We need a battery-powered flatbed transporter that carries 150 t and drives in any direction. Our customers build transformers and presses, and today they book a mobile crane for every move inside the hall. We're an established builder of special vehicles, so this should be a repeatable product: 12 a year, with a build cost under about €300,000 each. We have a large fabrication and machine shop and a paint booth. Outside we can call on foundries, forges, gear cutters, heat treaters, plastics and rubber firms, electronics assemblers and the usual hydraulic and drive catalogues.

Loads wait on stands, held by brackets on their sides, with their undersides 830 mm above the floor and 3.3 m clear between the legs. The vehicle drives underneath, lifts the load at least 50 mm clear and carries it away. The full lift should take less than a minute. Load bases are flat and stiff, at least 5.4 x 2.7 m, and bear evenly. Their centre of mass can be 100 mm off. It should manage 18 m/min loaded, two hours of loaded driving per charge, and a turn on the spot inside a 7.5 m circle. The halls have old concrete, with falls of 1% and dips of up to 30 mm from one wheel to the next. Site cranes lift 20 t, so it can't weigh more than that empty.

People work around it. It has to detect them on every side and stop, and we'll be assessed to ISO 3691-4. Some loads are longer than one vehicle, so two must be able to run as a pair. Customers have ordinary fitters, so batteries, electrics and hydraulics must be reachable without dismantling the vehicle.

**Design reasoning**

**What 150 t means at the floor**

Payload plus an 18 t vehicle is 168 t. I take 3% rolling resistance and the 1% fall, so the drive must push 168 t x 9.81 x 0.04 = 66 kN. The height is as tight as the load: everything must pass under 830 mm.

**Decisions**

1. **Sixteen wheels in eight equal modules.** Each wheel carries 168/16 = 10.5 t, or about 11.7 t with the load 100 mm off centre. A 460 x 200 mm polyurethane wheel is rated for 12 t. Eight wheels would carry 21 t each and need tyres of about 650 x 280 mm. That raises the axle by 95 mm and the lowered deck to about 860 mm, too high for the stands. One module made 96 times a year also suits the cost aim.

2. **The wheels do the steering.** A separate steering motor on each module would add eight motors, reducers and drives. Instead, the two wheels of a module, 690 mm apart, run against each other, and their brakes hold the angle. Swivelling ±100° covers every direction, since the wheels also reverse. A slewing ring carries the module. An encoder geared to the ring's teeth reads the angle, and steel pegs stop the travel.

3. **Hydraulic lift.** Screw jacks would hold height but wouldn't share load over dips. Each module has a 125 mm cylinder with 140 mm of stroke. The two at each corner share oil, with an accumulator. The deck runs from 765 to 905 mm. Oil enters through the hollow ram, so no hose follows the stroke. Four 50.8 mm rods in bronze sleeves take side force and steering torque.

4. **A rocking axle.** Two yokes join the gear cases and swing ±4° on 80 mm trunnions. Over the track that allows 690 x tan 4° = 48 mm between tyres. Two of the three bolts at each yoke end sit low, where the wheel's lever pulls the joint open.

5. **A box frame with the modules in its cells.** Beams under a deck would use the height that the modules need. Here a 19.05 mm deck, a central spine, cross girders and the outer walls form one box, with webs 518 mm high. A module sweeps a radius of hypot(268, 447) = 521 mm. With the rows 875 mm from the centreline, that leaves 54 mm to the spine floor and 49 mm to the side flange. The tightest gap is 41 mm, to the flanges under the outer girders. Rocking takes about 6 mm of each.

   The largest unsupported deck panel is 1135 x 1201 mm. Outside the hatches the smallest load base gives 0.129 MPa, so as a clamped plate it sees 0.33 x 0.129 x (1135/19.05)² = 151 MPa at its edge. Its middle would see 0.15 x 0.129 x (1135/19.05)² = 69 MPa, which the round hatch there at most doubles, to 138 MPa. The frame's own bending, 311 kN m over about 0.53 m of height, adds 17 MPa, or up to 52 MPa at the hatch's edge. The sum of 190 MPa is well inside the 345 MPa yield of S355 at this thickness. The hatch lids lie 24 mm below the top of the mats, so a flat load never bears on them.

**Force and torque, axis by axis**

- **Wheel:** a 6.4 N m motor, a 70:1 reducer and gears of 17, 31 and 52 teeth give 214:1. At 88% efficiency that is 1.2 kN m a wheel, or 1206/0.23 x 16 = 84 kN in all, against 66 kN needed. At 3000 rpm it travels 20 m/min. At rated torque the reducer sees 6.4 x 70 = 448 N m against its 550.
- **Wheel bearings:** two tapered rollers stand either side of the tyre's middle on a fixed stub axle. At the shoulder of its 100 mm seat, 115 kN x 83 mm gives 97 MPa.
- **Lift:** the worst ram carries about 221 kN, or 18 MPa; relief is at 21 MPa. The 18 l/min pump raises eight rams at 3 mm/s.
- **Swivel:** the wheels give 2 x 5.24 kN x 0.345 m = 3.6 kN m rated and 7.2 peak. Turning at a standstill needs about 3.1 kN m for tyre scrub at 0.3 friction and 2.1 for rolling, so it relies on peak torque.

**Power, cables and hoses**

Two 102 V, 314 Ah batteries give 64 kWh. They sit on trays bolted under the middle bay. Drives, controls and hydraulics stand in the spine under five hatches. Ten round hatches, one over each module and each battery, leave a 340 mm way to the hose swivels, sensor boxes and battery plugs. Cables leave the spine through rubber-lined notches below the deck and drop through each slewing ring. A bow above each seat gives them slack for swivel and lift, and the hose ends in a swivel on the axis.

Stops, contact edges and laser scanners open two contactors in series, which also drops the brakes. A radio link serves pair working.

**Making it at 12 a year**

No piece justifies a mould or casting pattern at this volume.

- Frame plates: laser- or plasma-cut S355, drilled and tapped flat, then welded. One wall shape serves three of the four walls beside the modules because it can be turned over.
- End walls and corner bands: S235, cut and bent.
- Seats: each ring recess is milled before welding, because the finished frame won't fit the mill. The rings are then bedded in epoxy.
- Gear cases, carriers, yokes and top plates: cut from heavy plate, then milled and bored.
- Axles, pins and trunnions: turned 42CrMo4. Rams: C45, ground and chromed.
- Drive gears: 16MnCr5, hobbed, case-hardened and ground in the bore.
- Sleeves and bushes: turned bronze.
- Mats, gaskets and grommets: cut from rubber sheet.
- Emergency-stop cups: printed in nylon powder, which needs no tool.
- Bought: wheels, motors, reducers, slewing rings, bearings, seals, batteries, hydraulic units and controls.

**Assembly**

1. Weld the frame upside down on its deck plates, then paint it.
2. Build each cylinder onto its top plate with the rods and sensors.
3. Build each axle: carrier, sleeves, trunnions, yokes, gear cases, drives and wheels.
4. Bolt up the slewing ring. Draw the module's motor cables down through it and through the top plate, then bolt the plate up. Connect the hose and sensor cable from above, through the round opening in the deck. Raise the axle onto the rods and screw in the barrel base, which clamps the carrier.
5. Fit the spine equipment and the remaining cables through the hatches, then raise the battery trays from below and fit the scanners.
6. Fit the lamps, stops, contact edges, doors, hatches and mats.

For service, the vehicle is fully raised; a battery then comes down on its tray after the tray's plugs and six bolts. Before anyone reaches under it, four steel stands carry the frame under the ends of the outer girders. They come with the vehicle, have screw heads that meet the frame at 345 mm, and are rated for 10 t each, so two on a diagonal can hold all 18 t. Equipment in the spine lifts out through the hatches.

**Check against the brief**

- **150 t, 100 mm off centre:** met by calculation on a level floor only, at 11.7 t on a 12 t wheel; missed on old concrete. A 1% cross-fall adds 0.11 t for each metre of height of the load's centre, so with a centre above about 2.8 m the wheel is overloaded. A proof load must confirm it. The wheels must be rated for at least 11.7 x 1.14 = 13.3 t to cover the dips below, plus what the tallest load adds on a fall; a wider tyre takes room from the swivel gaps.
- **Load base:** met; the deck is 6 x 3 m.
- **Stands:** met. The lowered deck passes 65 mm below the load, full lift clears the stands by 75 mm, and the vehicle is 3.0 m wide between legs 3.3 m apart. Fully lowered, the suspension has no downward travel left, so the controller raises it 20 mm before it drives in, which leaves 45 mm below the load.
- **Lift time:** met by calculation, 140/3.06 = 46 s, plus at most 10 s to fill the four accumulators. That leaves 4 s at the pump's rated flow, so it must be timed under load. The larger accumulators that the dips call for can use up those 4 s, so the pump must be faster.
- **Speed and 1% fall:** met on rated torque, at 20 m/min.
- **Turning circle:** met, 6.74 m over the contact edges.
- **Empty mass:** 18 t estimated against 20 t; to be weighed. The spreader it is lifted under and the added weight of stronger wheels and drives must fit within the 2 t between.
- **Two hours' driving:** on the level, 168 t x 9.81 x 0.03 x 0.3 m/s / 0.88 = 17 kW at the motors, which 64 kWh would feed for 3.8 hours. Losses in motors, drives and batteries leave about three hours, estimated; to be tested.
- **30 mm dips:** met across an axle. Between corners it is missed: under a stiff load, a 15 mm drop at one corner makes the two rams of every corner give or take about 4 mm, or 0.09 l. With a 0.75 l accumulator that raises the pressure on one diagonal by 14% or more, before tyres and frame yield, and can overload a wheel that already carries 11.7 t. A 30 mm dip under a whole corner doubles the oil to 0.18 l, so each corner needs at least 1.5 l of gas at full load to hold the rise near 14%. Accumulators of that size are too wide for the valve bank, so their place must be worked out. At full lift the rams can't extend further, so the controller lowers it 20 mm to travel, which still leaves about 55 mm over the stands.
- **Any direction:** the travel is there, but loaded steering at a standstill is missed. At 0.5 friction it would need about 7.3 kN m, more than the peak. Peak torque also puts up to 896 N m on reducers rated for 550, and about 22 kN on their bearings, rated for 20. Motors and reducers, with their servo drives, must be re-sized for steering at 0.5 friction on the stronger wheels at their full rated load, and still fit the module.
- **Detecting people on every side:** met by calculation, to be tested. From under the middle of the frame, the wheels would hide a strip beside the outer modules, up to about 450 mm wide at the corners. So the four scanners hang at the frame's corners, 1390 and 2890 mm from its centrelines. The line from a scanner to the middle of the side passes the outer module at 1390 + 110 x 515/2890 = 1410 mm, and the wheels sweep to 1402 mm; towards the middle of the end it is 2931 mm against 2902. A 74 mm block brings the beam down to 186 mm above the floor at travelling height, so it also meets someone lying down. The end flange reaches 24 mm past each scanner at the corner and takes the knocks from walls and stands.
- **Stopping:** missed on contact alone. The brakes give 119 kN, so a loaded stop from full speed takes about 80 mm plus reaction time, and the contact edge is 68 mm deep. So the scanners stop the vehicle first: with 0.5 s allowed for reaction it needs 80 + 167 = 247 mm, and their stop field reaches 400 mm ahead of it in the direction of travel. Where a load juts out past the vehicle, the field must reach that much further. The legs of the stands pass 150 mm from its sides, so there the field is set to 100 mm while it drives in or out. The fields are to be tested under load.
- **ISO 3691-4:** to be assessed. The standard asks for 500 mm of clearance beside the vehicle's path, and the stands' legs leave 150 mm, where a person could be trapped. That stays open: the area round the stands must be marked as a hazard zone, and its speed and guarding worked out with the assessor.
- **Pair working:** the link is fitted; to be tested.
- **Service access:** met by calculation, through five hatches over the spine and ten round ones. Without the round ones, a module's top plate would have to come down before its hose swivel and sensor box could be reached, and the batteries' inner plugs would lie deep in closed bays with a door on the left only. The farthest battery plug is 305 mm in from the edge of its hatch and 306 mm below the deck, so an arm must reach about 430 mm. The charging lead's plug, on the relay of the right tray, is 303 mm in and 466 mm down, which takes about 560 mm.
- **€300,000:** not costed. Wheel steering, repeated modules, flat-cut plate and catalogue drives serve it, but the full parts list, with every re-sized part, must be priced before release.

To the buyer: the model that follows still has the old wheels, drives, accumulators and pump. We can't release the vehicle until all of these are put right. The four service stands aren't drawn in it.

design.py (build123d, millimetres) builds the pieces and their assembly, and ends with product, the parts list, where each made piece names the folder of its shop programs. Its other words: bodies: what moves as one, the first standing still; joins: how the copies of a body hold; joints: a tree, each at 0 in the pose drawn; stops: copies that meet at the end of a range; couples: gears, screws, belts and cables; rolls: how it runs on the floor; cables: drawn only; order: each copy with the way it comes from, and how far; show: about six seconds of the product at work; along: threaded on before the wire is fixed; carries: the load of its use; yearly: how many are made in a year; spec: the ratings, loads, sizes and flows of such a product; drives: what moves each axis; tools: tool points with their payload. Part 1 of 4:

FILE: design.py
"""Battery-powered omnidirectional flatbed transporter for 150 t.

A welded box frame rides on eight equal modules. Each swivels on a slewing ring, lifts on a hydraulic ram,
rocks on two trunnions and has two driven wheels, which steer it by running against each other.
x is to the right, y forward, z up. Heights are above the floor, with the deck raised 110 mm.
"""

from math import acos, asin, atan2, copysign, cos, degrees, dist, hypot, pi, radians, sin, sqrt, tan

from build123d import *


def polar(r, angle):
    return r * cos(radians(angle)), r * sin(radians(angle))


def pitch_circle(d, count, start=0.0):
    return [polar(d / 2, start + 360 * k / count) for k in range(count)]


def grid(dx, dy, x=0.0, y=0.0):
    """The corners of a rectangle about (x, y)."""
    return [(x + i * dx / 2, y + j * dy / 2) for j in (-1, 1) for i in (-1, 1)]


def pair(dx, x=0.0, y=0.0):
    return [(x - dx / 2, y), (x + dx / 2, y)]


# ---- Threads
PITCH = {3: 0.5, 4: 0.7, 5: 0.8, 6: 1, 8: 1.25, 10: 1.5, 12: 1.75, 16: 2, 20: 2.5, 36: 4}
CLEARANCE = {3: 3.4, 4: 4.5, 5: 5.5, 6: 6.6, 8: 9, 10: 11, 12: 13.5, 16: 17.5, 20: 22}
TAP_DRILL = {3: 2.5, 4: 3.3, 5: 4.2, 6: 5, 8: 6.8, 10: 8.5, 12: 10.2, 16: 14, 20: 17.5, 36: 32}
RUN_OUT = 3  # pitches drilled past a blind thread
DRILL_POINT, JIG_POINT, REAM_STOCK = 140, 118, 0.5
CLAMP_HOLE, CLAMP_SINK = 6.6, (20, 6)  # for the screws that hold a plate on the mill
PORT_D, PORT_PITCH = 20.955, 1.814  # G1/2

# ---- Frame
LENGTH, WIDTH, CORNER = 6000, 3000, 170
DECK_TOP, HEM = 875, 315
RIM = 15
MAT_T, MAT_GAP = 10, 3
DECK_T, WALL_T, FLANGE_T = 19.05, 9.53, 12.7
WEB_T, SKIRT_T, SEAT_T = 25.4, 19.05, 38.1
EDGE_BREAK = 0.4  # at 45 degrees, on the cut edges that a hand meets
ROW, STATION_IN, STATION_OUT = 875, 1170, 2375
DECK_Z = DECK_TOP - MAT_T - DECK_T
FLOOR_Z = HEM + FLANGE_T
WALL_H = DECK_Z - FLOOR_Z
SIDE_X, END_Y = WIDTH / 2 - RIM, LENGTH / 2 - RIM
INSIDE_X, INSIDE_Y = SIDE_X - WALL_T, END_Y - WALL_T
WALL_CORNER = CORNER - RIM * (2 - sqrt(2))
WALL_BEND_R, WALL_RETURN = 12, 265
WALL_PATH = [(-SIDE_X, -WALL_RETURN), (-SIDE_X, -WALL_CORNER), (WALL_CORNER - SIDE_X, 0), (SIDE_X - WALL_CORNER, 0), (SIDE_X, -WALL_CORNER), (SIDE_X, -WALL_RETURN)]
SIDE_END = END_Y - WALL_RETURN  # walls and deck are butt-welded from plates that fit the cutting table
GIRDER_IN, GIRDER_OUT = 580, (STATION_IN + STATION_OUT) / 2
SPINE_OUT = 2 * ROW - INSIDE_X
SPINE_IN = SPINE_OUT - WEB_T
SPINE_FLOOR_X, FLANGE_IN_X, FLANGE_IN_Y = 300, 1445, 2945
MID_FLANGE_SET_BACK = 6
CROSS_FLANGE_W, TRAY_RAIL_Y = 80, (505, 605)
GIRDER_WINDOW, GIRDER_WINDOW_R, GIRDER_WINDOW_Z = (380, 170), 40, 700
NOTCH_DEEP, NOTCH_R, WAY_Z = 75, 20, 806  # cable ways under the deck
BATTERY_WAY, WEB_WAY, LAMP_WAY, GROMMET_T = (320, 52), (180, 16), (60, 16), 20  # width of the notch, height of the grommet's slot
LAMP_WAY_Y, END_WAY_Y = 1880, 2865
SEAT_Z, SEAT_W, SEAT_HOLE, SEAT_RECESS = 737, 760, 380, 3
SEAT_L, SEAT_CLAMPS = INSIDE_X - SPINE_OUT, grid(900, 660) + grid(560, 660)
SKIRT_Z = 715
LINING_T, LINING_W = 5, 45  # rubber strip on the edges that cables pass
BOSS_D, BOSS_L, BOSS_Z, BOSS_THREAD, BOSS_WINDOW = 88.9, 70, 707, 36, 39
BAND_T, BAND_H, BAND_Z, BAND_TIP_X, STRIP_END = 12.7, 54, 812, 1150, 2640
BAND_PATH = [(BAND_TIP_X - SIDE_X + WALL_CORNER, 0), (0, 0), (WALL_CORNER, -WALL_CORNER), (WALL_CORNER, STRIP_END - END_Y)]
BEAM_W, BEAM_H, BEAM_WALL, BEAM_L = 60.325, 38.1, 6.35, 2626
BEAM_Z = FLOOR_Z + BEAM_H / 2

# ---- Hatches: (middle, length, middle of the round hatches beside it)
HATCH_W, HATCH_R, HATCH_GAP, HATCH_T = 420, 15, 3, 4.76
CENTRE_HATCH, MID_HATCH, END_HATCH = (0, 880, 0), (1155, 1000, STATION_IN), (2405, 1050, STATION_OUT)
HATCH_YS = [-END_HATCH[0], -MID_HATCH[0], 0, MID_HATCH[0], END_HATCH[0]]
HATCH_SCREWS = grid(384, 740)
HATCH_GRIP, HATCH_GRIP_IN = (110, 26), 70
LEDGE_IN, LEDGE_L = 176, 800
LEDGE_X = (LEDGE_IN + SPINE_IN) / 2
LEDGE_HOLES = [(x - LEDGE_X, y) for x, y in HATCH_SCREWS if x > 0]
ROUND_HATCH_D, HATCH_RING, ROUND_HATCH_SCREWS = 400, (340, 440), pitch_circle(370, 6, 30)

# ---- On the walls, as seen from outside: (to the right, height)
STRIP_T, STRIP_H, STRIP_Z, STRIP_PITCH, STRIP_COUNT = 12, 48, 805, 400, 7
STRIP_HOLES = [((k - (STRIP_COUNT - 1) / 2) * STRIP_PITCH, 0) for k in range(STRIP_COUNT)]
STRIP_MID, STRIP_SINK = STRIP_END / 2 + 1, 20
STRIP_SCREWS = [(side * STRIP_MID + x, STRIP_Z) for side in (-1, 1) for x, _ in STRIP_HOLES]
VENT, VENT_PITCH, VENT_Z, VENT_UPPER_Z = (92, 28), (150, 60), 457, 578
VENT_YS = (1150, STATION_OUT)
END_LAMP_X, SIDE_GREEN_Y, SIDE_LAMP_Y = 1200, 2628, 2115
END_GREENS, END_LAMPS, RANGERS = (pair(2 * END_LAMP_X, y=z) for z in (736, 578, 453))
SIDE_GREENS, SIDE_LAMPS = pair(2 * SIDE_GREEN_Y, y=724), pair(2 * SIDE_LAMP_Y, y=452)
GREEN, GREEN_SCREWS, LEAD_HOLE = (104, 48, 14), pair(88), 12
LAMP_D, LAMP_LENS, LAMP_BODY, LAMP_DEEP, LAMP_T = 124, 68, 78, 32, 7
LAMP_SCREWS = pitch_circle(104, 4, 45)
RANGER_D, RANGER_THREAD, RANGER_DEEP, PANEL_PLAY = 52, 20, 40, 0.5
CUP, CUP_T, CUP_Z, CUP_BODY, CUP_DEEP, CUP_WALL = (150, 132), 4, 682, (116, 98), 40, 5
CUP_SCREWS = grid(130, 112)
BUTTON_HOLE, BUTTON_THREAD, BUTTON_DEEP = 22.3, 22, 38  # IEC 60947-5-1
SOCKET, SOCKET_Z, SOCKET_BODY, SOCKET_DEEP, SOCKET_T = (178, 158), 515, (140, 120), 70, 4
SOCKET_SCREWS = grid(160, 140)
RATING_PLATE, RATING_PLATE_AT = (130, 96, 1.21), (1030, 540)
AERIAL_AT, AERIAL_BRACKET, AERIAL_T, AERIAL_R = (-316, 590), (174, 52, 46), 3.04, 4
AERIAL_PATH = [(-AERIAL_BRACKET[1], 0), (0, 0), (0, AERIAL_BRACKET[2])]
AERIAL_PITCH, AERIAL_OUT, AERIAL_H, AERIAL_THREAD = 63, 28, 165, 10
AERIAL_XS = [-AERIAL_PITCH, 0, AERIAL_PITCH]
AERIAL_SCREWS, AERIAL_WAY, AERIAL_WAY_D = pair(100, y=-34), (-22, -34), 20
EDGE_L, EDGE_OUT, EDGE_H, EDGE_RAIL = 1290, 68, 40, 6
EDGE_SCREWS, EDGE_LEAD_X = [(-520, 0), (0, 0), (520, 0)], 450
EDGE_MID = EDGE_L / 2 + 1

# ---- Doors: width, height, height of the middle, distance between the hinges
FRONT_DOOR, REAR_DOOR, SIDE_DOOR = (438, 357, 566, 184), (426, 328, 545, 228), (550, 302, 559, 186)
DOOR_GAP, DOOR_OPEN = 3, 179.5  # a door folds back until its buffers or its handle reach the wall
HINGE, HINGE_T, HINGE_KNUCKLE, HINGE_AXIS = 54, 5, 12, 6.5
HINGE_SCREWS = grid(34, 32)
DOOR_STOP = (120, 30)
LATCH_THREAD, LATCH_IN, HANDLE_UP, KNOB_IN, KNOB_PITCH = 22, 45, 42, 26, 174
LATCH_CUT_OUT, LATCH_FLATS, LATCH_BODY, LATCH_PLAY = (22.5, 20.2), 20, 18, 0.6
CAM_T, CAM_REACH, CAM_CRANK = 4, 66, (17, 25)
WINDOW, WINDOW_R, PANE_LAP, PANE_T = (288, 250), 12, 10, 4
BUFFERS, BUFFER_H = [(-198, -146), (-198, 146)], 15
PANEL_T, PANEL_R, PANEL_W, PANEL_DEEP, PANEL_H = 4.76, 6, 480, 110, 400
PANEL_PATH = [(-PANEL_W / 2, PANEL_DEEP - WALL_T), (-PANEL_W / 2, 0), (PANEL_W / 2, 0), (PANEL_W / 2, PANEL_DEEP - WALL_T)]
SCREEN, SCREEN_AT, SCREEN_BODY, SCREEN_GLASS, SCREEN_T = (200, 146), (-85, 580), (172, 118), (156, 92), 6
SCREEN_SCREWS = grid(186, 132)
KEY_SWITCH_AT, BUTTONS = (-165, 445), [(-85 + 48 * k, 445) for k in range(3)]

# ---- Wheel module; x across it, y along it
LIFT_DOWN, LIFT_UP, SWIVEL, ROCK = 110, 30, 100, 4
RING_Z, RING_H, RING_STEP = 660, 80, 10  # slewing ring 011.30.500
RING_BORE, RING_RACE, RING_SPIGOT, RING_TIP, RING_TEETH, RING_SHIFT = 398, 500, 602, 629, 123, 0.5
RING_BOLTS, RING_SINK = 20, (26, 17)
OUTER_BOLTS, INNER_BOLTS = (pitch_circle(d, RING_BOLTS, 180 / RING_BOLTS) for d in (566, 434))
MODULE, BACKLASH, PRESSURE_ANGLE = 5, 0.25, 20
PLATE_T, PLATE_PILOT, PLATE_D, ARM_W, ARM_L = 50.8, 3, 500, 120, 420
PLATE_SEAT, PLATE_CLAMPS = PLATE_T - PLATE_PILOT, grid(310, 140) + grid(140, 330)
PLATE_Z = RING_Z - PLATE_SEAT
CABLE_HOLE, CABLE_HOLES, PORT_HOLE = 44, [(0, -168), (0, 168)], 34
PEG_D, PEG_L, PEG_IN, PEG_CIRCLE = 50.8, 117, 10, 355
PEG_ANGLE = SWIVEL + degrees(asin((ARM_W + PEG_D) / 2 / PEG_CIRCLE))
PEGS = [polar(PEG_CIRCLE, 90 + side * PEG_ANGLE) for side in (-1, 1)]
ENCODER_TEETH, ENCODER_FACE, ENCODER_HUB, ENCODER_GEAR_Z = 20, 14, (30, 12), 672
ENCODER_AT = (0, MODULE * ((RING_TEETH + ENCODER_TEETH) / 2 + RING_SHIFT))
ENCODER_D, ENCODER_L, ENCODER_SPIGOT, ENCODER_SHAFT, ENCODER_POCKET = 58, 50, 36, 10, 39  # 58 mm clamping flange
ENCODER_SCREWS = pitch_circle(48, 3, 90)
INDEX_R, INDEX_THREAD, INDEX_TIP, INDEX_L = 260, 12, 663, 60
TARGETS = [polar(INDEX_R, 90 + side * (SWIVEL - 3)) for side in (-1, 0, 1)]
STROKE_AT, STROKE_THREAD, STROKE_HEAD, STROKE_L = (98, 42), 30, 40, 200
HUB_BOX_AT, HUB_BOX, HUB_BOX_SCREWS = (-125, 0), (32, 110, 18), [(0, -46), (0, 46)]
ROD_D, ROD_L, ROD_IN, ROD_THREAD, ROD_DEPTH, RODS = 50.8, 465, 23, 20, 32, grid(160, 220)
SLEEVE_D, SLEEVE_L, SLEEVE_FLANGE, SLEEVE_RELIEF = 60, 120, (68, 5), (62, 28)
PIVOT_Z, CARRIER_L, CARRIER_H, CARRIER_CHAMFER = 275, 304, 150, 10
TRUNNION_D, TRUNNION_IN, BUSH_D, BUSH_FLANGE, END_PLAY = 80, 60, 95, (120, 5), 0.5
NIPPLE_THREAD, NIPPLE_PITCH, NIPPLE_IN, NIPPLE_DEPTH, GREASE_OUTLET = 8, 1, 5.5, 8, 6  # DIN 71412 C
PRESS, SHRINK, BEARING_PRESS, BEARING_SLIP, SLIP, RUNNING = 0.06, 0.1, 0.04, 0.03, 0.06, 0.16  # on diameter; a bush closes by most of its press
BORE, BARREL_D, BARREL_L, COLLAR = 125, 160, 280, (190, 20)
BARREL_Z = PIVOT_Z - CARRIER_H / 2
CAP_THREAD, CAP_PITCH, CAP_THREAD_L, RELIEF = 130, 2, 24, 5  # M130 x 2
BASE_H, BASE_FLANGE, O_RING_GROOVE = 46, (175, 12), (120.2, 35, 5.4)  # O-ring 119 x 3
BACK_UP_T, BACK_UP_CUT = 1.4, 0.5  # the ring under the O-ring, on the side away from the oil
RAM_D, RAM_IN, RAM_BORE, PISTON_H, RAM_SCREWS = 90, 4, 19.05, 42, pitch_circle(60, 4, 45)
SEAL_GROOVE, BAND_GROOVE, WIPER_GROOVE = (109.5, 8, 6.3), (122, 21, 15), (98, 3, 5)  # diameter, start, width
PISTON_RECESS = (112, 2)  # lets the oil under a ram that rests on its base
PISTON_SEAL_D = BORE + 2  # as sold; the bore squeezes it
RAM_Z = BARREL_Z + BASE_H + LIFT_DOWN
RAM_L = PLATE_Z + RAM_IN - RAM_Z
GLAND_IN = BARREL_L - BASE_H - PISTON_H - LIFT_DOWN - LIFT_UP
GLAND_H, SPANNER_D, SPANNER_DEPTH, SPANNER_HOLES = 12, 8, 10, pair(111)
BREATHER_AT, BREATHER_THREAD, BREATHER_DEPTH, AIRWAY = (0, 55.5), 5, 8, (6, 46)

# ---- Wheel drive; u along the module, v up from the axle, w outward along the axle
TYRE_D, TYRE_W, TRACK, CORE_D = 460, 200, 690, 388
AXLE_Z, TYRE_W0 = TYRE_D / 2, (TRACK - TYRE_W) / 2
WHEEL_CAP_D, WHEEL_CAP_T, WHEEL_CAP_W, WHEEL_CAP_SCREWS = 382, 3.04, 441, pitch_circle(362, 6)
WHEEL_WEB, WHEEL_BOLTS = 18, pitch_circle(170, 6, 30)
CASE_W, CASE_T, CASE_WALL = 128, 94, 46
CARRIER_W = 2 * (CASE_W - CARRIER_H / 2 * sin(radians(ROCK))) / cos(radians(ROCK))
YOKE_T, YOKE_BOTTOM, YOKE_TOP, YOKE_NECK = 76.2, -155, 175, (-85, 135)
YOKE_U = CARRIER_L / 2 + END_PLAY + BUSH_FLANGE[1] + YOKE_T / 2
YOKE_BOLT_VS, DOWEL_V, DOWEL_D, DOWEL_L, YOKE_SINK = (-130, -85, 150), -35, 20, 40, (33, 44)
YOKE_BOLTS = [(side * YOKE_U, v) for side in (-1, 1) for v in YOKE_BOLT_VS]
DOWELS = pair(2 * YOKE_U, y=DOWEL_V)
DOWEL_HOLE_L, YOKE_THREAD_L, COVER_THREAD_L, REDUCER_THREAD_L, LASHING_THREAD_L, AXLE_THREAD_L, HUB_THREAD_L = 22, 36, 25, 24, 14, 35, 26
NOSE = -415
CASE_NOSE = [(-385, 178), (NOSE, 148), (NOSE, -25), (-250, -165)]
CASE_OUTLINE = [*CASE_NOSE, (233, -165), (233, 178)]
COVER_OUTLINE = [*CASE_NOSE, (80, -165), (172, -75), (172, 75), (80, 178)]
CASE_R, GASKET_T, GASKET_SQUEEZED, COVER_T, COVER_SINK = 20, 1.5, 1.25, 15.88, (15, 9)
COVER_W = CASE_W + CASE_T + GASKET_SQUEEZED
COVER_SCREWS = [(156, 0), (60, 155), (-120, 150), (-395, 57), (-120, -135), (70, -143)]
COVER_CLAMPS = [(-360, 158), (-20, 161), (-230, -145), (135, -85)]
CASE_CLAMPS = [*COVER_CLAMPS[:3], (205, 60)]
GEAR_TEETH, IDLER_TEETH, PINION_TEETH, REDUCTION = 52, 31, 17, 70
GEAR_LINE, TIP_ROOM = 170, 5.5
IDLER_AT = polar(MODULE * (GEAR_TEETH + IDLER_TEETH) / 2, GEAR_LINE)
PINION_AT = polar(MODULE * (GEAR_TEETH + 2 * IDLER_TEETH + PINION_TEETH) / 2, GEAR_LINE)
GEAR_ROOMS = [(at, MODULE * (teeth + 2) + 2 * TIP_ROOM) for at, teeth in (((0, 0), GEAR_TEETH), (IDLER_AT, IDLER_TEETH), (PINION_AT, PINION_TEETH))]
GEAR_W, GEAR_FACE, GEAR_BORE, KEY = 178, 38, 190, (32, 20, 12)
KEY_IN = 7.5
IDLER_W, IDLER_FACE, IDLER_LIP, IDLER_BEARING = 177, 40, (80, 3), (40, 90, 36.5)  # bearing 3308
IDLER_PIN_D, IDLER_PIN_IN, PIN_GROOVE = 50, 28, (36.8, 56, 2.7)  # O-ring 36 x 2
PINION_W, PINION_HUB, PINION_FACE, PINION_SCREW_Z = 143, (62, 33), 42, 16
AXLE_W = CASE_W + CASE_WALL
AXLE_SPIGOT, AXLE_BASE, AXLE_SHOULDER = (70, 18), (146, 45), 116
AXLE_SCREW, AXLE_BOLTS, AXLE_SINK = 20, pitch_circle(106, 8), (33, 21)
AXLE_DRIFT = 50  # the axle is driven out through this hole
INNER_BEARING, INNER_BEARING_W = (100, 150, 32), 262  # 32020
OUTER_BEARING, OUTER_BEARING_W = (90, 140, 32), 362  # 32018
AXLE_NUT, AXLE_END_W = (120, 16), 414  # KMK18, M90 x 2
HUB_D, HUB_L, HUB_BORE, HUB_SEAL, HUB_PLUG_T = 200, 230, 130, (230, 13), 12  # lip seal 200 x 230 and end cover 130
REDUCER_FLANGE, REDUCER_L, REDUCER_SPIGOT, REDUCER_SHAFT = (150, 15), 190, (130, 12), (40, 87)  # frame size 142
REDUCER_KEY, REDUCER_BOLTS = (12, 23), pitch_circle(185, 4, 45)  # DIN 6885
MOTOR_FLANGE, MOTOR_L, MOTOR_SPIGOT, MOTOR_SHAFT = (130, 14), 250, (110, 5), (22, 55)  # 130 mm servo flange
MOTOR_BOLTS, MOTOR_PLUG = pitch_circle(145, 4, 45), (0, 84, -180)
MOTOR_W = CASE_W - REDUCER_L
INPUT_D, INPUT_END, INPUT_COLLAR, INPUT_SLIT = 50, 8 - REDUCER_L, 18, 2  # the reducer's clamping hub
INPUT_SCREW_OFF, INPUT_SCREW_SEAT, INPUT_SINK, INPUT_THREAD_L = 16.5, 6, 11, 12
KEY_HOLE, KEY_PLUG_L, KEY_PLUG_HEAD = 12, 8, (16, 1.5)  # the way to the hub's screw
GUARD_T, GUARD_R, GUARD_W, GUARD_U, GUARD_EDGE_W, GUARD_TIP_U, GUARD_TIP = 4.76, 8, 310, -268, 447, -405, 35
GUARD_BOTTOM, GUARD_TIP_BOTTOM, GUARD_TOP = -155, -60, 170
GUARD_PATH = [(GUARD_TIP_U, -GUARD_TIP), (GUARD_TIP_U, 0), (GUARD_U, 0), (GUARD_U, GUARD_EDGE_W - GUARD_W)]
GUARD_SCREWS, SPACER_D = [(-305, -88), (-305, 145)], 22.225
SPACER_L = GUARD_W - GUARD_T - COVER_W - COVER_T
LASHING_T, LASHING_W, LASHING_BAR, LASHING_EYE, LASHING_VS = 6.35, 186, (28, -105, 165), (-22, -82, 46, 20), (-5, 95)
LASHING_PRONGS, LASHING_PRONG = (-12, 16), (70, 12)

# ---- Equipment: size (x, y, z), screw, sockets on top
FOOT, FOOT_T, PLUG_H = 30, 4, 14
DRIVE = (250, 130, 230), 6, [(-95, -35), (-65, -35), (-95, 35), (-65, 35), (-25, -35), (-25, 35), (25, 0), (60, 0), (95, 0)]
POWER_UNIT = (280, 480, 330), 10, [(-40, -200), (40, -200), (-40, 200), (40, 200), (0, 200)]
VALVE_BANK = (280, 240, 90), 8, [*[(side * 125, -90 + 40 * k) for side in (-1, 1) for k in range(4)], (-40, 108), (40, 108), (0, 108), (80, 108)]
FIELD_BOX = (280, 70, 36), 5, [*[(side * (40 + 15 * k), 18 * (-1) ** k) for side in (-1, 1) for k in range(7)], (0, -18), (0, 18), (-20, 0), (20, 0), (0, 0), *grid(44, 36)]
PLC = (240, 110, 90), 5, [*[(-102 + 34 * k, 0) for k in range(7)], (-85, 35)]
SAFETY = (200, 100, 100), 5, [*[(-80 + 32 * k, 0) for k in range(6)], (0, -30), (0, 30), (80, 30)]
RADIO = (160, 90, 45), 5, [(-60, 0), (-35, 0), (-10, 0), (50, 0)]
FUSE = (170, 60, 70), 6, [(-60, 0), (20, 0), (60, 0)]
CONTACTOR = (130, 80, 95), 6, [(-42, 0), (42, 0), (0, 22)]
CONVERTER = (240, 120, 70), 5, [(-90, 0), (-60, 0), (90, 0)]
BATTERY = (880, 900, 240), 12, [(-300, -90), (-300, 90), (300, 0), (-300, 0), (300, -90), (-380, -135), (-380, 135), (380, 135)]
ISOLATOR = (160, 90, 220), 6, [(-50, 0), (0, 0), (50, 0)]
CHARGE_RELAY = (160, 90, 80), 6, [(-50, 0), (50, 0), (10, -25)]
SOUNDER = (80, 80, 60), 5, [(0, 0)]
SCANNER = (110, 110, 95), 6, []
DRIVE_YS = [side * (730 + 280 * k) for side in (-1, 1) for k in range(4)]
FIELD_BOX_YS, CONTACTOR_YS = (-2740, 2740), (-200, -70)
POWER_UNIT_Y, VALVE_BANK_Y, PLC_Y, SAFETY_Y, RADIO_Y, BOARD_Y, FUSE_Y, CONVERTER_Y, SOUNDER_Y = 2420, 2010, -2300, -2130, -2470, -1970, -330, 340, -2615
ON_THE_FLOOR = [(DRIVE, DRIVE_YS), (FIELD_BOX, FIELD_BOX_YS), (CONTACTOR, CONTACTOR_YS), (POWER_UNIT, [POWER_UNIT_Y]), (VALVE_BANK, [VALVE_BANK_Y]),
                (PLC, [PLC_Y]), (SAFETY, [SAFETY_Y]), (RADIO, [RADIO_Y]), (FUSE, [FUSE_Y]), (CONVERTER, [CONVERTER_Y]), (SOUNDER, [SOUNDER_Y])]
SCANNER_AT, SCANNER_DROP, SCANNER_BLOCK_W = (1390, 2890), 74, 40  # a scanner under each corner sees past the wheels
LIP_CORNER = 105  # the end flange reaches out over the scanners
ACCUMULATORS, ACCUMULATOR = grid(112, 108, y=-12), (104, 150)
BOARD, BOARD_T, BOARD_HOLES, BOARD_HOLE, BOARD_LIFT = (110, 70), 1.6, grid(100, 60), 3.2, 12
TERMINALS = [(-36, -29), (36, -29), (-34, 29), (34, 29)]  # supply, inputs, rear lamps, front lamps
BUSBAR, BUSBAR_YS, INSULATOR_H = (330, 40, 6.35), (70, 180), 50
BUSBAR_FEET, BUSBAR_STUDS = pair(296), [(-105 + 42 * k, 0) for k in range(6)]
LUG_T, LUG_OUT, LUG_H, LUG_STUDS = 3, 24, 40, (BUSBAR_STUDS[1:-1], BUSBAR_STUDS)  # on the plus and the minus bar
TRAY_T, TRAY, BATTERY_X, ISOLATOR_X = 12.7, (1130, 1130), 800, 1345
TRAY_BOLTS = [(x, side * 535) for side in (-1, 1) for x in (-480, 0, 480)]


# ======== Features that many pieces share

UP = (Align.CENTER, Align.CENTER, Align.MIN)
DOWN = (Align.CENTER, Align.CENTER, Align.MAX)
FLIP = Rot(180, 0, 0)


def level(z):
    return Plane.XY.offset(z)


def shifted(points, to):
    return [(x + to[0], y + to[1]) for x, y in points]


def around(points, centres):
    return [p for centre in centres for p in shifted(points, centre)]


def spots(points, z=0.0, turn=Location()):
    return [Pos(x, y, z) * turn for x, y in points]


def bore(places, d, depth, point=0):
    """Holes that run from each place along its -z, and end flat or in a drill's point of that angle."""
    with Locations(*places):
        Cylinder(d / 2, depth, align=DOWN, mode=Mode.SUBTRACT)
        if point:
            with Locations(Pos(0, 0, -depth) * FLIP):
                Cone(d / 2, 0, d / 2 / tan(radians(point / 2)), align=UP, mode=Mode.SUBTRACT)


def blind_thread(places, d, depth):
    bore(places, d, depth)
    bore(places, TAP_DRILL[d], depth + RUN_OUT * PITCH[d], DRILL_POINT)


def reamed(places, d, depth):
    bore(places, d, depth)
    bore(places, d - REAM_STOCK, depth + 1, DRILL_POINT)


def countersunk(places, d, sink, depth):
    bore(places, d, depth)
    with Locations(*places):
        Cone(0, sink / 2, sink / 2, align=DOWN, mode=Mode.SUBTRACT)


def tapped_from_below(holes, t):
    """Threads (size: points) through a plate, their mouths broken on its underside."""
    for d, points in holes.items():
        countersunk(spots(points, 0, FLIP), d, d + 2 * EDGE_BREAK, t)


def boss(places, d, height):
    with Locations(*places):
        Cylinder(d / 2, height, align=UP)


def break_edges(edges):
    """Chamfers those of the edges that lie in the two faces of a plate."""
    chamfer(edges.filter_by(Plane.XY), EDGE_BREAK)


def with_broken_rim(sheet, t):
    """A bent piece of thickness t, its outline chamfered on both faces."""
    def across(edge):
        return abs(edge.length - t) < 0.01

    with BuildPart() as piece:
        add(sheet)
        cut_faces = piece.faces().filter_by(lambda face: any(map(across, face.edges())))
        chamfer([edge for face in cut_faces for edge in face.edges() if not (across(edge) or edge.is_closed)], EDGE_BREAK)
    return piece.part


def rim(plate):
    return ShapeList(edge for side in plate.faces().filter_by(Plane.XY) for edge in side.outer_wire().edges())


def off_seams(edges, *ys):
    """The edges less those that are butt-welded along these lines."""
    return edges.filter_by(lambda edge: all(abs(edge.center().Y - y) > EDGE_BREAK for y in ys))


def round_holes(points, d):
    with Locations(*points):
        Circle(d / 2, mode=Mode.SUBTRACT)


def window(points, size, r):
    with Locations(*points):
        RectangleRounded(*size, r, mode=Mode.SUBTRACT)


def span(x0, x1, y0, y1):
    with Locations(((x0 + x1) / 2, (y0 + y1) / 2)):
        Rectangle(x1 - x0, y1 - y0)


def outline(points, r=0.0, plane=Plane.XY):
    """A closed outline as a sketch, its corners rounded to r."""
    if sum(a[0] * b[1] - b[0] * a[1] for a, b in zip(points, [*points[1:], points[0]])) < 0:
        points = points[::-1]
    with BuildSketch(plane) as shape:
        Polygon(*points, align=None)
        if r:
            fillet(shape.vertices(), r)
    return shape.sketch


def half_section(points):
    """The section of a round piece from (diameter, z) points."""
    return outline([(d / 2, z) for d, z in points], plane=Plane.XZ)


def groove(d, size):
    """The four points of a groove (diameter, start, width) in a face of diameter d."""
    root, start, width = size
    return [(d, start), (root, start), (root, start + width), (d, start + width)]


def ring_section(inner, outer, z0, z1, edge=0.0):
    if not edge:
        return [(inner, z0), (outer, z0), (outer, z1), (inner, z1)]
    e = 2 * edge
    return [(inner, z0 + edge), (inner + e, z0), (outer - e, z0), (outer, z0 + edge), (outer, z1 - edge), (outer - e, z1), (inner + e, z1), (inner, z1 - edge)]


def turns(path):
    """The angle through which a path turns to the left at each of its corners."""
    ways = [atan2(b[1] - a[1], b[0] - a[0]) for a, b in zip(path, path[1:])]
    return [(b - a + pi) % (2 * pi) - pi for a, b in zip(ways, ways[1:])]


def bent_section(path, t, r):
    """Sheet with one face on the path (x, z), the metal to its left (to its right if t is negative) and inside radius r."""
    ways = [atan2(b[1] - a[1], b[0] - a[0]) for a, b in zip(path, path[1:])]
    bends = [0, *turns(path), 0]
    far = [(x - t * sin(way - bend / 2) / cos(bend / 2), z + t * cos(way - bend / 2) / cos(bend / 2)) for (x, z), way, bend in zip(path, [*ways, ways[-1]], bends)]
    with BuildSketch(Plane.XZ) as section:
        add(outline([*path, *far[::-1]]))
        for near_corner, far_corner, bend in list(zip(path, far, bends))[1:-1]:
            inside, outside = (far_corner, near_corner) if bend * t > 0 else (near_corner, far_corner)
            fillet(section.vertices().sort_by_distance((*inside, 0))[0], r)
            fillet(section.vertices().sort_by_distance((*outside, 0))[0], r + abs(t))
    return section.sketch


def gear_outline(teeth, plane=Plane.XY, steps=6, shift=0.0, tip_d=0):
    """Involute spur teeth with the roots that a hob leaves, the first on +x. With one step the flanks are straight."""
    pitch, deep, slope = MODULE * teeth / 2, (1.25 - shift) * MODULE, radians(PRESSURE_ANGLE)
    base, tip, root, corner = pitch * cos(slope), tip_d / 2 or pitch + MODULE, pitch - deep, 0.2 * MODULE
    thick = pi * MODULE / 2 + 2 * shift * MODULE * tan(slope) - BACKLASH
    land = (pi * MODULE - thick) / 2 - deep * tan(slope) - corner * tan(pi / 4 - slope / 2)

    def involute(r):
        roll = acos(base / r)
        return r, degrees(thick / (2 * pitch) + tan(slope) - slope - tan(roll) + roll)

    def trochoid(lean):
        down = deep - corner * (1 - cos(lean))
        aside = down * tan(lean)
        return hypot(pitch - down, aside), degrees(pi / teeth - atan2(aside, pitch - down) + (aside - land - corner * sin(lean)) / pitch)

    foot = [trochoid((pi / 2 - slope) * (k / steps) ** 0.7) for k in range(steps + 1)]
    flank = [foot[-1], *[involute(foot[-1][0] + (tip - foot[-1][0]) * (k / steps) ** 1.5) for k in range(1, steps + 1)]]
    curves = [foot, flank] if steps > 1 else [[involute(root), flank[1]]]
    edges = []
    for k in range(teeth):
        a = 360 * k / teeth
        edges += [Edge.make_spline([Vector(*polar(r, a + way * half)) for r, half in curve]) for curve in curves for way in (-1, 1)]
        edges += [Edge.make_three_point_arc(*[polar(tip, a + way * flank[-1][1]) for way in (-1, 0, 1)]),
                  Edge.make_three_point_arc(*[polar(root, a + 180 / teeth + way * (180 / teeth - curves[0][0][1])) for way in (-1, 0, 1)])]
    shape = Face(Wire(edges))
    with BuildSketch(plane) as gear:
        add(shape if shape.normal_at().Z > 0 else -shape)
    return gear.sketch


def feet(unit):
    (length, width, _), _, _ = unit
    return grid(length + FOOT, width - 2 * FOOT) if width > 200 else pair(length + FOOT)


# ======== Frame

def deck_panel(y0, y1, hatch, t, gap=0.0):
    """One course of the deck or of its covering, about the middle of its hatch."""
    middle, length, beside = hatch
    last = y1 == LENGTH / 2
    with BuildPart() as panel:
        with BuildSketch() as plan:
            span(-WIDTH / 2, WIDTH / 2, y0 + gap / 2 - middle, y1 - (0 if last else gap / 2) - middle)
            if last:
                chamfer(plan.vertices().group_by(Axis.Y)[-1], CORNER)
            window([(0, 0)], (HATCH_W, length), HATCH_R)
            round_holes(pair(2 * ROW, y=beside - middle), ROUND_HATCH_D)
        extrude(amount=t)
    return panel.part


def deck_plate(y0, y1, hatch):
    with BuildPart() as plate:
        add(deck_panel(y0, y1, hatch, DECK_T))
        break_edges(off_seams(plate.edges(), *[y - hatch[0] for y in (y0, y1) if y < LENGTH / 2]))
    return plate.part


def make_centre_deck():
    return deck_plate(-GIRDER_IN, GIRDER_IN, CENTRE_HATCH)


def make_mid_deck():
    return deck_plate(GIRDER_IN, GIRDER_OUT, MID_HATCH)


def make_end_deck():
    return deck_plate(GIRDER_OUT, LENGTH / 2, END_HATCH)


def make_centre_mat():
    return deck_panel(-GIRDER_IN, GIRDER_IN, CENTRE_HATCH, MAT_T, MAT_GAP)


def make_mid_mat():
    return deck_panel(GIRDER_IN, GIRDER_OUT, MID_HATCH, MAT_T, MAT_GAP)


def make_end_mat():
    return deck_panel(GIRDER_OUT, LENGTH / 2, END_HATCH, MAT_T, MAT_GAP)


def hatch_lid(length):
    with BuildPart() as lid:
        with BuildSketch():
            RectangleRounded(HATCH_W - 2 * HATCH_GAP, length - 2 * HATCH_GAP, HATCH_R - HATCH_GAP)
            with GridLocations(0, length - 2 * HATCH_GRIP_IN, 1, 2):
                SlotOverall(*HATCH_GRIP, mode=Mode.SUBTRACT)
        extrude(amount=HATCH_T)
        break_edges(lid.edges())
        bore(spots(HATCH_SCREWS, HATCH_T), CLEARANCE[8], HATCH_T)
    return lid.part


def make_centre_hatch():
    return hatch_lid(CENTRE_HATCH[1])


def make_mid_hatch():
    return hatch_lid(MID_HATCH[1])


def make_end_hatch():
    return hatch_lid(END_HATCH[1])


def make_round_hatch():
    """The lid over a module or a battery."""
    with BuildPart() as lid:
        with BuildSketch():
            Circle(ROUND_HATCH_D / 2 - HATCH_GAP)
            SlotOverall(*HATCH_GRIP, mode=Mode.SUBTRACT)
        extrude(amount=HATCH_T)
        break_edges(lid.edges())
        bore(spots(ROUND_HATCH_SCREWS, HATCH_T), CLEARANCE[6], HATCH_T)
    return lid.part


def make_hatch_ring():
    """Welded under a round opening of the deck, to carry its lid."""
    with BuildPart() as ring:
        with BuildSketch():
            Circle(HATCH_RING[1] / 2)
            round_holes([(0, 0)], HATCH_RING[0])
        extrude(amount=WALL_T)
        break_edges(ring.edges().filter_by(GeomType.CIRCLE).group_by(SortBy.RADIUS)[0])
        bore(spots(ROUND_HATCH_SCREWS, WALL_T), 6, WALL_T)
    return ring.part


def flat_bar(length, width, t, holes=(), d=0):
    with BuildPart() as bar:
        with BuildSketch():
            Rectangle(length, width)
            if holes:
                round_holes(holes, d)
        extrude(amount=t)
    return bar.part


def flange_bar(*sizes):
    """A flat bar under the frame, welded at its ends, with its long edges broken."""
    with BuildPart() as bar:
        add(flat_bar(*sizes))
        break_edges(bar.edges().group_by(SortBy.LENGTH)[-1])
    return bar.part


def make_hatch_ledge():
    return flat_bar(SPINE_IN - LEDGE_IN, LEDGE_L, FLANGE_T, LEDGE_HOLES, 8)


def cross_girder(lifting):
    with BuildPart() as girder:
        with BuildSketch():
            span(-INSIDE_X, INSIDE_X, 0, WALL_H)
            window([(0, GIRDER_WINDOW_Z - FLOOR_Z)], GIRDER_WINDOW, GIRDER_WINDOW_R)
            if lifting:
                with Locations(*pair(2 * INSIDE_X, y=BOSS_Z - FLOOR_Z)):
                    Rectangle(2 * BOSS_L, BOSS_D + 1, mode=Mode.SUBTRACT)
        extrude(amount=WEB_T)
    return girder.part


def make_inner_girder():
    return cross_girder(False)


def make_outer_girder():
    return cross_girder(True)


def spine_web(y0, y1, notches):
    """The side of the spine between two girders; notches (middle, width) let the cables out under the deck."""
    with BuildPart() as web:
        with BuildSketch():
            span(0, y1 - y0, 0, WALL_H)
            for y, width in notches:
                window([(y - y0, WALL_H)], (width, 2 * NOTCH_DEEP), NOTCH_R)
        extrude(amount=WEB_T)
    return web.part


def make_centre_web():
    return spine_web(WEB_T / 2 - GIRDER_IN, GIRDER_IN - WEB_T / 2, [(0, BATTERY_WAY[0])])


def make_mid_web():
    return spine_web(GIRDER_IN + WEB_T / 2, GIRDER_OUT - WEB_T / 2, [(STATION_IN, WEB_WAY[0])])


def make_end_web():
    return spine_web(GIRDER_OUT + WEB_T / 2, INSIDE_Y, [(LAMP_WAY_Y, LAMP_WAY[0]), (STATION_OUT, WEB_WAY[0]), (END_WAY_Y, WEB_WAY[0])])


def notch_grommet(way):
    """Fills a notch of the spine, and carries the cables in its slot."""
    width, slot = way
    with BuildPart() as grommet:
        with BuildSketch() as plan:
            span(-width / 2, width / 2, -NOTCH_DEEP, 0)
            fillet(plan.vertices().group_by(Axis.Y)[0], NOTCH_R)
            window([(0, WAY_Z - DECK_Z)], (width - 24, slot), 6)
        extrude(amount=GROMMET_T)
    return grommet.part


def make_battery_grommet():
    return notch_grommet(BATTERY_WAY)


def make_web_grommet():
    return notch_grommet(WEB_WAY)


def make_lamp_grommet():
    return notch_grommet(LAMP_WAY)


def floor_threads(end):
    """Tapped holes, by size, in the rear (-1) or front (1) half of the spine's floor."""
    found = {3: shifted(BOARD_HOLES, (0, BOARD_Y)), 8: around(BUSBAR_FEET, [(0, y) for y in BUSBAR_YS])}
    for unit, ys in ON_THE_FLOOR:
        found[unit[1]] = found.get(unit[1], []) + around(feet(unit), [(0, y) for y in ys])
    return {d: mine for d, points in found.items() if (mine := [p for p in points if p[1] * end > 0])}


def spine_floor(end):
    with BuildPart() as floor:
        with BuildSketch():
            span(-SPINE_FLOOR_X, SPINE_FLOOR_X, *sorted((0, end * FLANGE_IN_Y)))
        extrude(amount=FLANGE_T)
        break_edges(off_seams(rim(floor), 0))
        tapped_from_below(floor_threads(end), FLANGE_T)
    return floor.part


def make_rear_floor():
    return spine_floor(-1)


def make_front_floor():
    return spine_floor(1)


def make_end_flange():
    """The lip under an end wall and its two corners, which reaches out under the bumper beam and over the scanners."""
    x, y = WIDTH / 2, LENGTH / 2
    cut = FLANGE_IN_X + FLANGE_IN_Y - (x + y - CORNER - (x - FLANGE_IN_X) * sqrt(2))
    right = [(FLANGE_IN_X - cut, FLANGE_IN_Y), (FLANGE_IN_X, FLANGE_IN_Y - cut), (FLANGE_IN_X, SIDE_END), (x, SIDE_END), (x, y - LIP_CORNER), (x - LIP_CORNER, y), (BEAM_L / 2, y), (BEAM_L / 2, END_Y + BEAM_W)]
    with BuildPart() as flange:
        extrude(outline(shifted([*right, *[(-a, b) for a, b in right[::-1]]], (0, -END_Y))), FLANGE_T)
        break_edges(off_seams(rim(flange), SIDE_END - END_Y))
    return flange.part


def make_scanner_block():
    """Lowers a scanner, so that its beam meets someone lying on the floor."""
    with BuildPart() as block:
        add(flat_bar(SCANNER[0][0] + 2 * FOOT, SCANNER_BLOCK_W, SCANNER_DROP))
        blind_thread(spots(feet(SCANNER), 0, FLIP), SCANNER[1], 14)
    return block.part


def make_side_flange():
    return flange_bar(WIDTH / 2 - FLANGE_IN_X, SIDE_END - GIRDER_OUT, FLANGE_T)


def make_mid_flange():
    return flange_bar(WIDTH / 2 - MID_FLANGE_SET_BACK - FLANGE_IN_X, 2 * GIRDER_OUT, FLANGE_T)


def make_cross_flange():
    return flange_bar(FLANGE_IN_X - SPINE_FLOOR_X, CROSS_FLANGE_W, FLANGE_T)


CROSS_X, RAIL_Y = (FLANGE_IN_X + SPINE_FLOOR_X) / 2, sum(TRAY_RAIL_Y) / 2
RAIL_HOLES = [(x, y - RAIL_Y) for x, y in TRAY_BOLTS if y > 0]


def make_tray_rail():
    return flange_bar(FLANGE_IN_X - SPINE_FLOOR_X, TRAY_RAIL_Y[1] - TRAY_RAIL_Y[0], FLANGE_T, RAIL_HOLES, 12)


def make_seat_skirt():
    return flat_bar(SEAT_L, DECK_Z - SKIRT_Z, SKIRT_T)


def make_seat():
    """Carries a slewing ring, centred in a shallow recess of its underside."""
    # The welded frame is too large for the mill, so the recess is milled first and the ring is bedded in epoxy
    with BuildPart() as seat:
        with BuildSketch():
            Rectangle(SEAT_L, SEAT_W)
            round_holes([(0, 0)], SEAT_HOLE)
            round_holes(OUTER_BOLTS, 16)
            round_holes(SEAT_CLAMPS, CLAMP_HOLE)
        extrude(amount=SEAT_T)
        bore([FLIP], RING_SPIGOT + 0.2, SEAT_RECESS)
        bore(spots(PEGS, 0, FLIP), PEG_D + 0.4, PEG_IN)
    return seat.part


def make_stop_peg():
    with BuildPart() as peg:
        Cylinder(PEG_D / 2, PEG_L, align=UP)
    return peg.part


def make_lifting_boss():
    """Takes an M36 swivel hoist ring; four lift the empty vehicle under a spreader."""
    with BuildPart() as lug:
        Cylinder(BOSS_D / 2, BOSS_L, align=DOWN)
        countersunk([Pos()], BOSS_THREAD, BOSS_THREAD + 2 * EDGE_BREAK, BOSS_L)
    return lug.part


def hinge_points(door):
    width, _, z, apart = door
    return [((width + DOOR_GAP) / 2, z + side * apart / 2) for side in (-1, 1)]


def hinge_screws(door, on_door):
    return around([p for p in HINGE_SCREWS if (p[0] < 0) == on_door], hinge_points(door))


def doorway(door):
    width, height, z, _ = door
    with BuildSketch(Pos(0, z)) as opening:
        RectangleRounded(width + 2 * DOOR_GAP, height + 2 * DOOR_GAP, 5 + DOOR_GAP)
    return opening.sketch


CORNER_FACES = [Pos(side * (SIDE_X - WALL_CORNER / 2), 0, -WALL_CORNER / 2) * Rot(0, side * 45, 0) for side in (-1, 1)]


def end_wall_threads(door):
    """Tapped holes of an end wall's middle face, by size."""
    aerial = shifted(AERIAL_SCREWS, AERIAL_AT) if door is REAR_DOOR else []
    return {5: around(GREEN_SCREWS, END_GREENS) + around(LAMP_SCREWS, END_LAMPS), 6: hinge_screws(door, False) + aerial}


def end_wall(door):
    """The end, both corners and the start of the sides, bent from one plate; z = 0 is its outer face."""
    with BuildPart() as wall:
        extrude(Pos(0, FLOOR_Z) * bent_section(WALL_PATH, -WALL_T, WALL_BEND_R), WALL_H, dir=(0, 1, 0))
        extrude(doorway(door), -WALL_T, mode=Mode.SUBTRACT)
        break_edges(wall.edges(Select.LAST))
        bore(spots(END_LAMPS), LAMP_BODY + 2, WALL_T)
        bore(spots(RANGERS), RANGER_THREAD + PANEL_PLAY, WALL_T)
        bore(spots(END_GREENS + pair(2 * EDGE_LEAD_X, y=BEAM_Z)), LEAD_HOLE, WALL_T)
        if door is REAR_DOOR:
            bore(spots(shifted([AERIAL_WAY], AERIAL_AT)), AERIAL_WAY_D, WALL_T)
        for d, points in end_wall_threads(door).items():
            bore(spots(points), d, WALL_T)
        for face in CORNER_FACES:
            with BuildSketch(face * Pos(0, CUP_Z)):
                RectangleRounded(CUP_BODY[0] + 2, CUP_BODY[1] + 2, 13)
                with Locations(*CUP_SCREWS):
                    Circle(5 / 2)
            extrude(amount=-WALL_T, mode=Mode.SUBTRACT)
    return wall.part


def make_front_wall():
    return end_wall(FRONT_DOOR)


def make_rear_wall():
    return end_wall(REAR_DOOR)


SIDE_WALL_THREADS = {5: shifted(GREEN_SCREWS, SIDE_GREENS[1]) + shifted(LAMP_SCREWS, SIDE_LAMPS[1]), 8: [p for p in STRIP_SCREWS if p[0] > GIRDER_IN]}
MID_STRIP_SCREWS = [p for p in STRIP_SCREWS if abs(p[0]) < GIRDER_IN]
SOCKET_WALL_THREADS = {6: shifted(SOCKET_SCREWS, (0, SOCKET_Z)), 8: MID_STRIP_SCREWS}
DOOR_WALL_THREADS = {6: hinge_screws(SIDE_DOOR, False), 8: MID_STRIP_SCREWS}


def side_wall(more_vents):
    """The wall beside two modules. Turned over, it serves the other end."""
    vents = [(y, VENT_Z) for y in VENT_YS] + [(VENT_YS[0], VENT_UPPER_Z)] * more_vents
    with BuildPart() as wall:
        with BuildSketch():
            span(GIRDER_IN, SIDE_END, FLOOR_Z, DECK_Z)
            round_holes(SIDE_LAMPS[1:], LAMP_BODY + 2)
            round_holes(SIDE_GREENS[1:], LEAD_HOLE)
            for d, points in SIDE_WALL_THREADS.items():
                round_holes(points, d)
        extrude(amount=WALL_T)
        with BuildSketch():
            with Locations(*around(grid(*VENT_PITCH), vents)):
                SlotOverall(*VENT)
            with Locations((GIRDER_OUT, BOSS_Z)):
                Circle(BOSS_WINDOW / 2)
        extrude(amount=WALL_T, mode=Mode.SUBTRACT)
        break_edges(wall.edges(Select.LAST))
    return wall.part


def make_side_wall():
    return side_wall(False)


def make_vented_wall():
    return side_wall(True)


def make_socket_wall():
    with BuildPart() as wall:
        with BuildSketch():
            span(-GIRDER_IN, GIRDER_IN, FLOOR_Z, DECK_Z)
            window([(0, SOCKET_Z)], (SOCKET_BODY[0] + 2, SOCKET_BODY[1] + 2), 13)
            for d, points in SOCKET_WALL_THREADS.items():
                round_holes(points, d)
        extrude(amount=WALL_T)
    return wall.part


def make_door_wall():
    with BuildPart() as wall:
        with BuildSketch():
            span(-GIRDER_IN, GIRDER_IN, FLOOR_Z, DECK_Z)
            for d, points in DOOR_WALL_THREADS.items():
                round_holes(points, d)
        extrude(amount=WALL_T)
        extrude(doorway(SIDE_DOOR), WALL_T, mode=Mode.SUBTRACT)
        break_edges(wall.edges(Select.LAST))
    return wall.part


def bent_band():
    """A rubbing band round the top of a corner, with a round tip on the end wall."""
    with BuildPart() as band:
        extrude(bent_section(BAND_PATH, BAND_T, WALL_BEND_R + WALL_T), BAND_H / 2, both=True)
        fillet(band.edges().filter_by(Axis.Z).group_by(Axis.X)[0], BAND_H / 2 - 2)
    return band.part


def make_corner_band():
    return with_broken_rim(bent_band(), BAND_T)


BEAM_THREADS = around(EDGE_SCREWS, pair(2 * EDGE_MID))


def make_bumper_beam():
    with BuildPart() as beam:
        with BuildSketch(Plane.YZ):
            RectangleRounded(BEAM_H, BEAM_W, BEAM_WALL + 1)
            RectangleRounded(BEAM_H - 2 * BEAM_WALL, BEAM_W - 2 * BEAM_WALL, 1, mode=Mode.SUBTRACT)
        extrude(amount=BEAM_L / 2, both=True)
        chamfer([edge for end in beam.faces().filter_by(Plane.YZ) for edge in end.outer_wire().edges()], EDGE_BREAK)
        bore(spots(BEAM_THREADS, BEAM_W / 2), 6, BEAM_WALL)
        bore(spots(pair(2 * EDGE_LEAD_X), BEAM_W / 2), LEAD_HOLE, BEAM_W)
    return beam.part


def make_beam_cap():
    with BuildPart() as cap:
        with BuildSketch():
            RectangleRounded(BEAM_W - 2 * BEAM_WALL, BEAM_H - 2 * BEAM_WALL, 1)
        extrude(amount=BEAM_WALL)
    return cap.part


def make_side_strip():
    """A rubbing strip of hard rubber, with its screws sunk below the face."""
    with BuildPart() as strip:
        Box(STRIP_END - 2, STRIP_H, STRIP_T, align=UP)
        countersunk(spots(STRIP_HOLES, STRIP_T), CLEARANCE[8], STRIP_SINK, STRIP_T)
    return strip.part


TRAY_THREADS = {BATTERY[1]: shifted(feet(BATTERY), (BATTERY_X - CROSS_X, 0)),
                ISOLATOR[1]: [(ISOLATOR_X - CROSS_X, x) for x, _ in feet(ISOLATOR)]}


def make_battery_tray():
    with BuildPart() as tray:
        with BuildSketch():
            RectangleRounded(*TRAY, 20)
            round_holes(TRAY_BOLTS, CLEARANCE[12])
        extrude(amount=TRAY_T)
        break_edges(rim(tray))
        tapped_from_below(TRAY_THREADS, TRAY_T)
    return tray.part


# ======== Doors and fittings

def latch_points(door):
    width, _, z, _ = door
    if door is REAR_DOOR:
        return [(KNOB_IN - width / 2, z + side * KNOB_PITCH / 2) for side in (-1, 1)]
    return [(LATCH_IN - width / 2, z + HANDLE_UP)]


def door_threads(door):
    buffers = shifted(BUFFERS, (0, door[2])) if door is REAR_DOOR else []
    return {6: shifted(hinge_screws(door, True) + buffers, (0, -door[2]))}


def flatted(d, across):
    with BuildSketch() as shape:
        Circle(d / 2)
        Rectangle(across, d, mode=Mode.INTERSECT)
    return shape.sketch


def door_leaf(door):
    with BuildPart() as leaf:
        with BuildSketch():
            RectangleRounded(door[0], door[1], 5)
            if door is REAR_DOOR:
                window([(0, 0)], WINDOW, WINDOW_R)
        extrude(amount=WALL_T)
        break_edges(leaf.edges())
        for place in spots(shifted(latch_points(door), (0, -door[2]))):
            extrude(place * flatted(*LATCH_CUT_OUT), WALL_T, mode=Mode.SUBTRACT)
        for d, points in door_threads(door).items():
            bore(spots(points, WALL_T), d, WALL_T)
    return leaf.part


def make_front_door():
    return door_leaf(FRONT_DOOR)


def make_rear_door():
    return door_leaf(REAR_DOOR)


def make_side_door():
    return door_leaf(SIDE_DOOR)


def make_door_stop():
    return flat_bar(*DOOR_STOP, HATCH_T)

def make_pane():
    with BuildPart() as pane:
        with BuildSketch():
            RectangleRounded(WINDOW[0] + 2 * PANE_LAP, WINDOW[1] + 2 * PANE_LAP, WINDOW_R + PANE_LAP)
        extrude(amount=PANE_T)
    return pane.part


PANEL_THREADS = shifted(SCREEN_SCREWS, SCREEN_AT)


def make_control_panel():
    """A recess behind the windowed door, for the screen and the switches."""
    with BuildPart() as panel:
        extrude(Pos(0, FLOOR_Z) * bent_section(PANEL_PATH, -PANEL_T, PANEL_R), PANEL_H, dir=(0, 1, 0))
        with BuildSketch(Pos(*SCREEN_AT)):
            RectangleRounded(SCREEN_BODY[0] + 1, SCREEN_BODY[1] + 1, 5)
        extrude(amount=-PANEL_T, mode=Mode.SUBTRACT)
        bore(spots([KEY_SWITCH_AT, *BUTTONS]), BUTTON_HOLE, PANEL_T)
        bore(spots(PANEL_THREADS), 4, PANEL_T)
    return panel.part


def make_stop_cup():
    """Sinks an emergency stop below the face of a corner."""
    with BuildPart() as cup:
        with BuildSketch():
            RectangleRounded(*CUP, 14)
            round_holes(CUP_SCREWS, CLEARANCE[5])
        extrude(amount=CUP_T)
        with BuildSketch():
            RectangleRounded(*CUP_BODY, 12)
        extrude(amount=-CUP_DEEP)
        with BuildSketch(level(CUP_T)):
            RectangleRounded(CUP_BODY[0] - 2 * CUP_WALL, CUP_BODY[1] - 2 * CUP_WALL, 12 - CUP_WALL)
        extrude(amount=CUP_WALL - CUP_DEEP - CUP_T, mode=Mode.SUBTRACT)
        bore([Pos(0, 0, CUP_WALL - CUP_DEEP)], BUTTON_HOLE, CUP_WALL)
    return cup.part


AERIAL_SEATS = [Pos(0, x, AERIAL_OUT) * Rot(0, 90, 0) for x in AERIAL_XS]


def make_aerial_bracket():
    """An angle; its x points up the wall, and its shelf is the face x = 0."""
    with BuildPart() as bracket:
        extrude(bent_section(AERIAL_PATH, AERIAL_T, AERIAL_R), AERIAL_BRACKET[0] / 2, both=True)
        bore(spots([(y, -x) for x, y in AERIAL_SCREWS], AERIAL_T), CLEARANCE[6], AERIAL_T)
        bore(spots([(AERIAL_WAY[1], -AERIAL_WAY[0])], AERIAL_T), AERIAL_WAY_D, AERIAL_T)
        bore(AERIAL_SEATS, AERIAL_THREAD + PANEL_PLAY, AERIAL_T)
    return bracket.part


def make_rating_plate():
    with BuildPart() as plate:
        with BuildSketch():
            RectangleRounded(*RATING_PLATE[:2], 4)
        extrude(amount=RATING_PLATE[2])
    return plate.part


def make_busbar():
    with BuildPart() as bar:
        with BuildSketch():
            RectangleRounded(*BUSBAR[:2], 6)
            round_holes(BUSBAR_FEET + BUSBAR_STUDS, CLEARANCE[8])
        extrude(amount=BUSBAR[2])
    return bar.part


def make_lamp_board():
    with BuildPart() as board:
        with BuildSketch():
            Rectangle(*BOARD)
            round_holes(BOARD_HOLES, BOARD_HOLE)
        extrude(amount=BOARD_T)
    return board.part
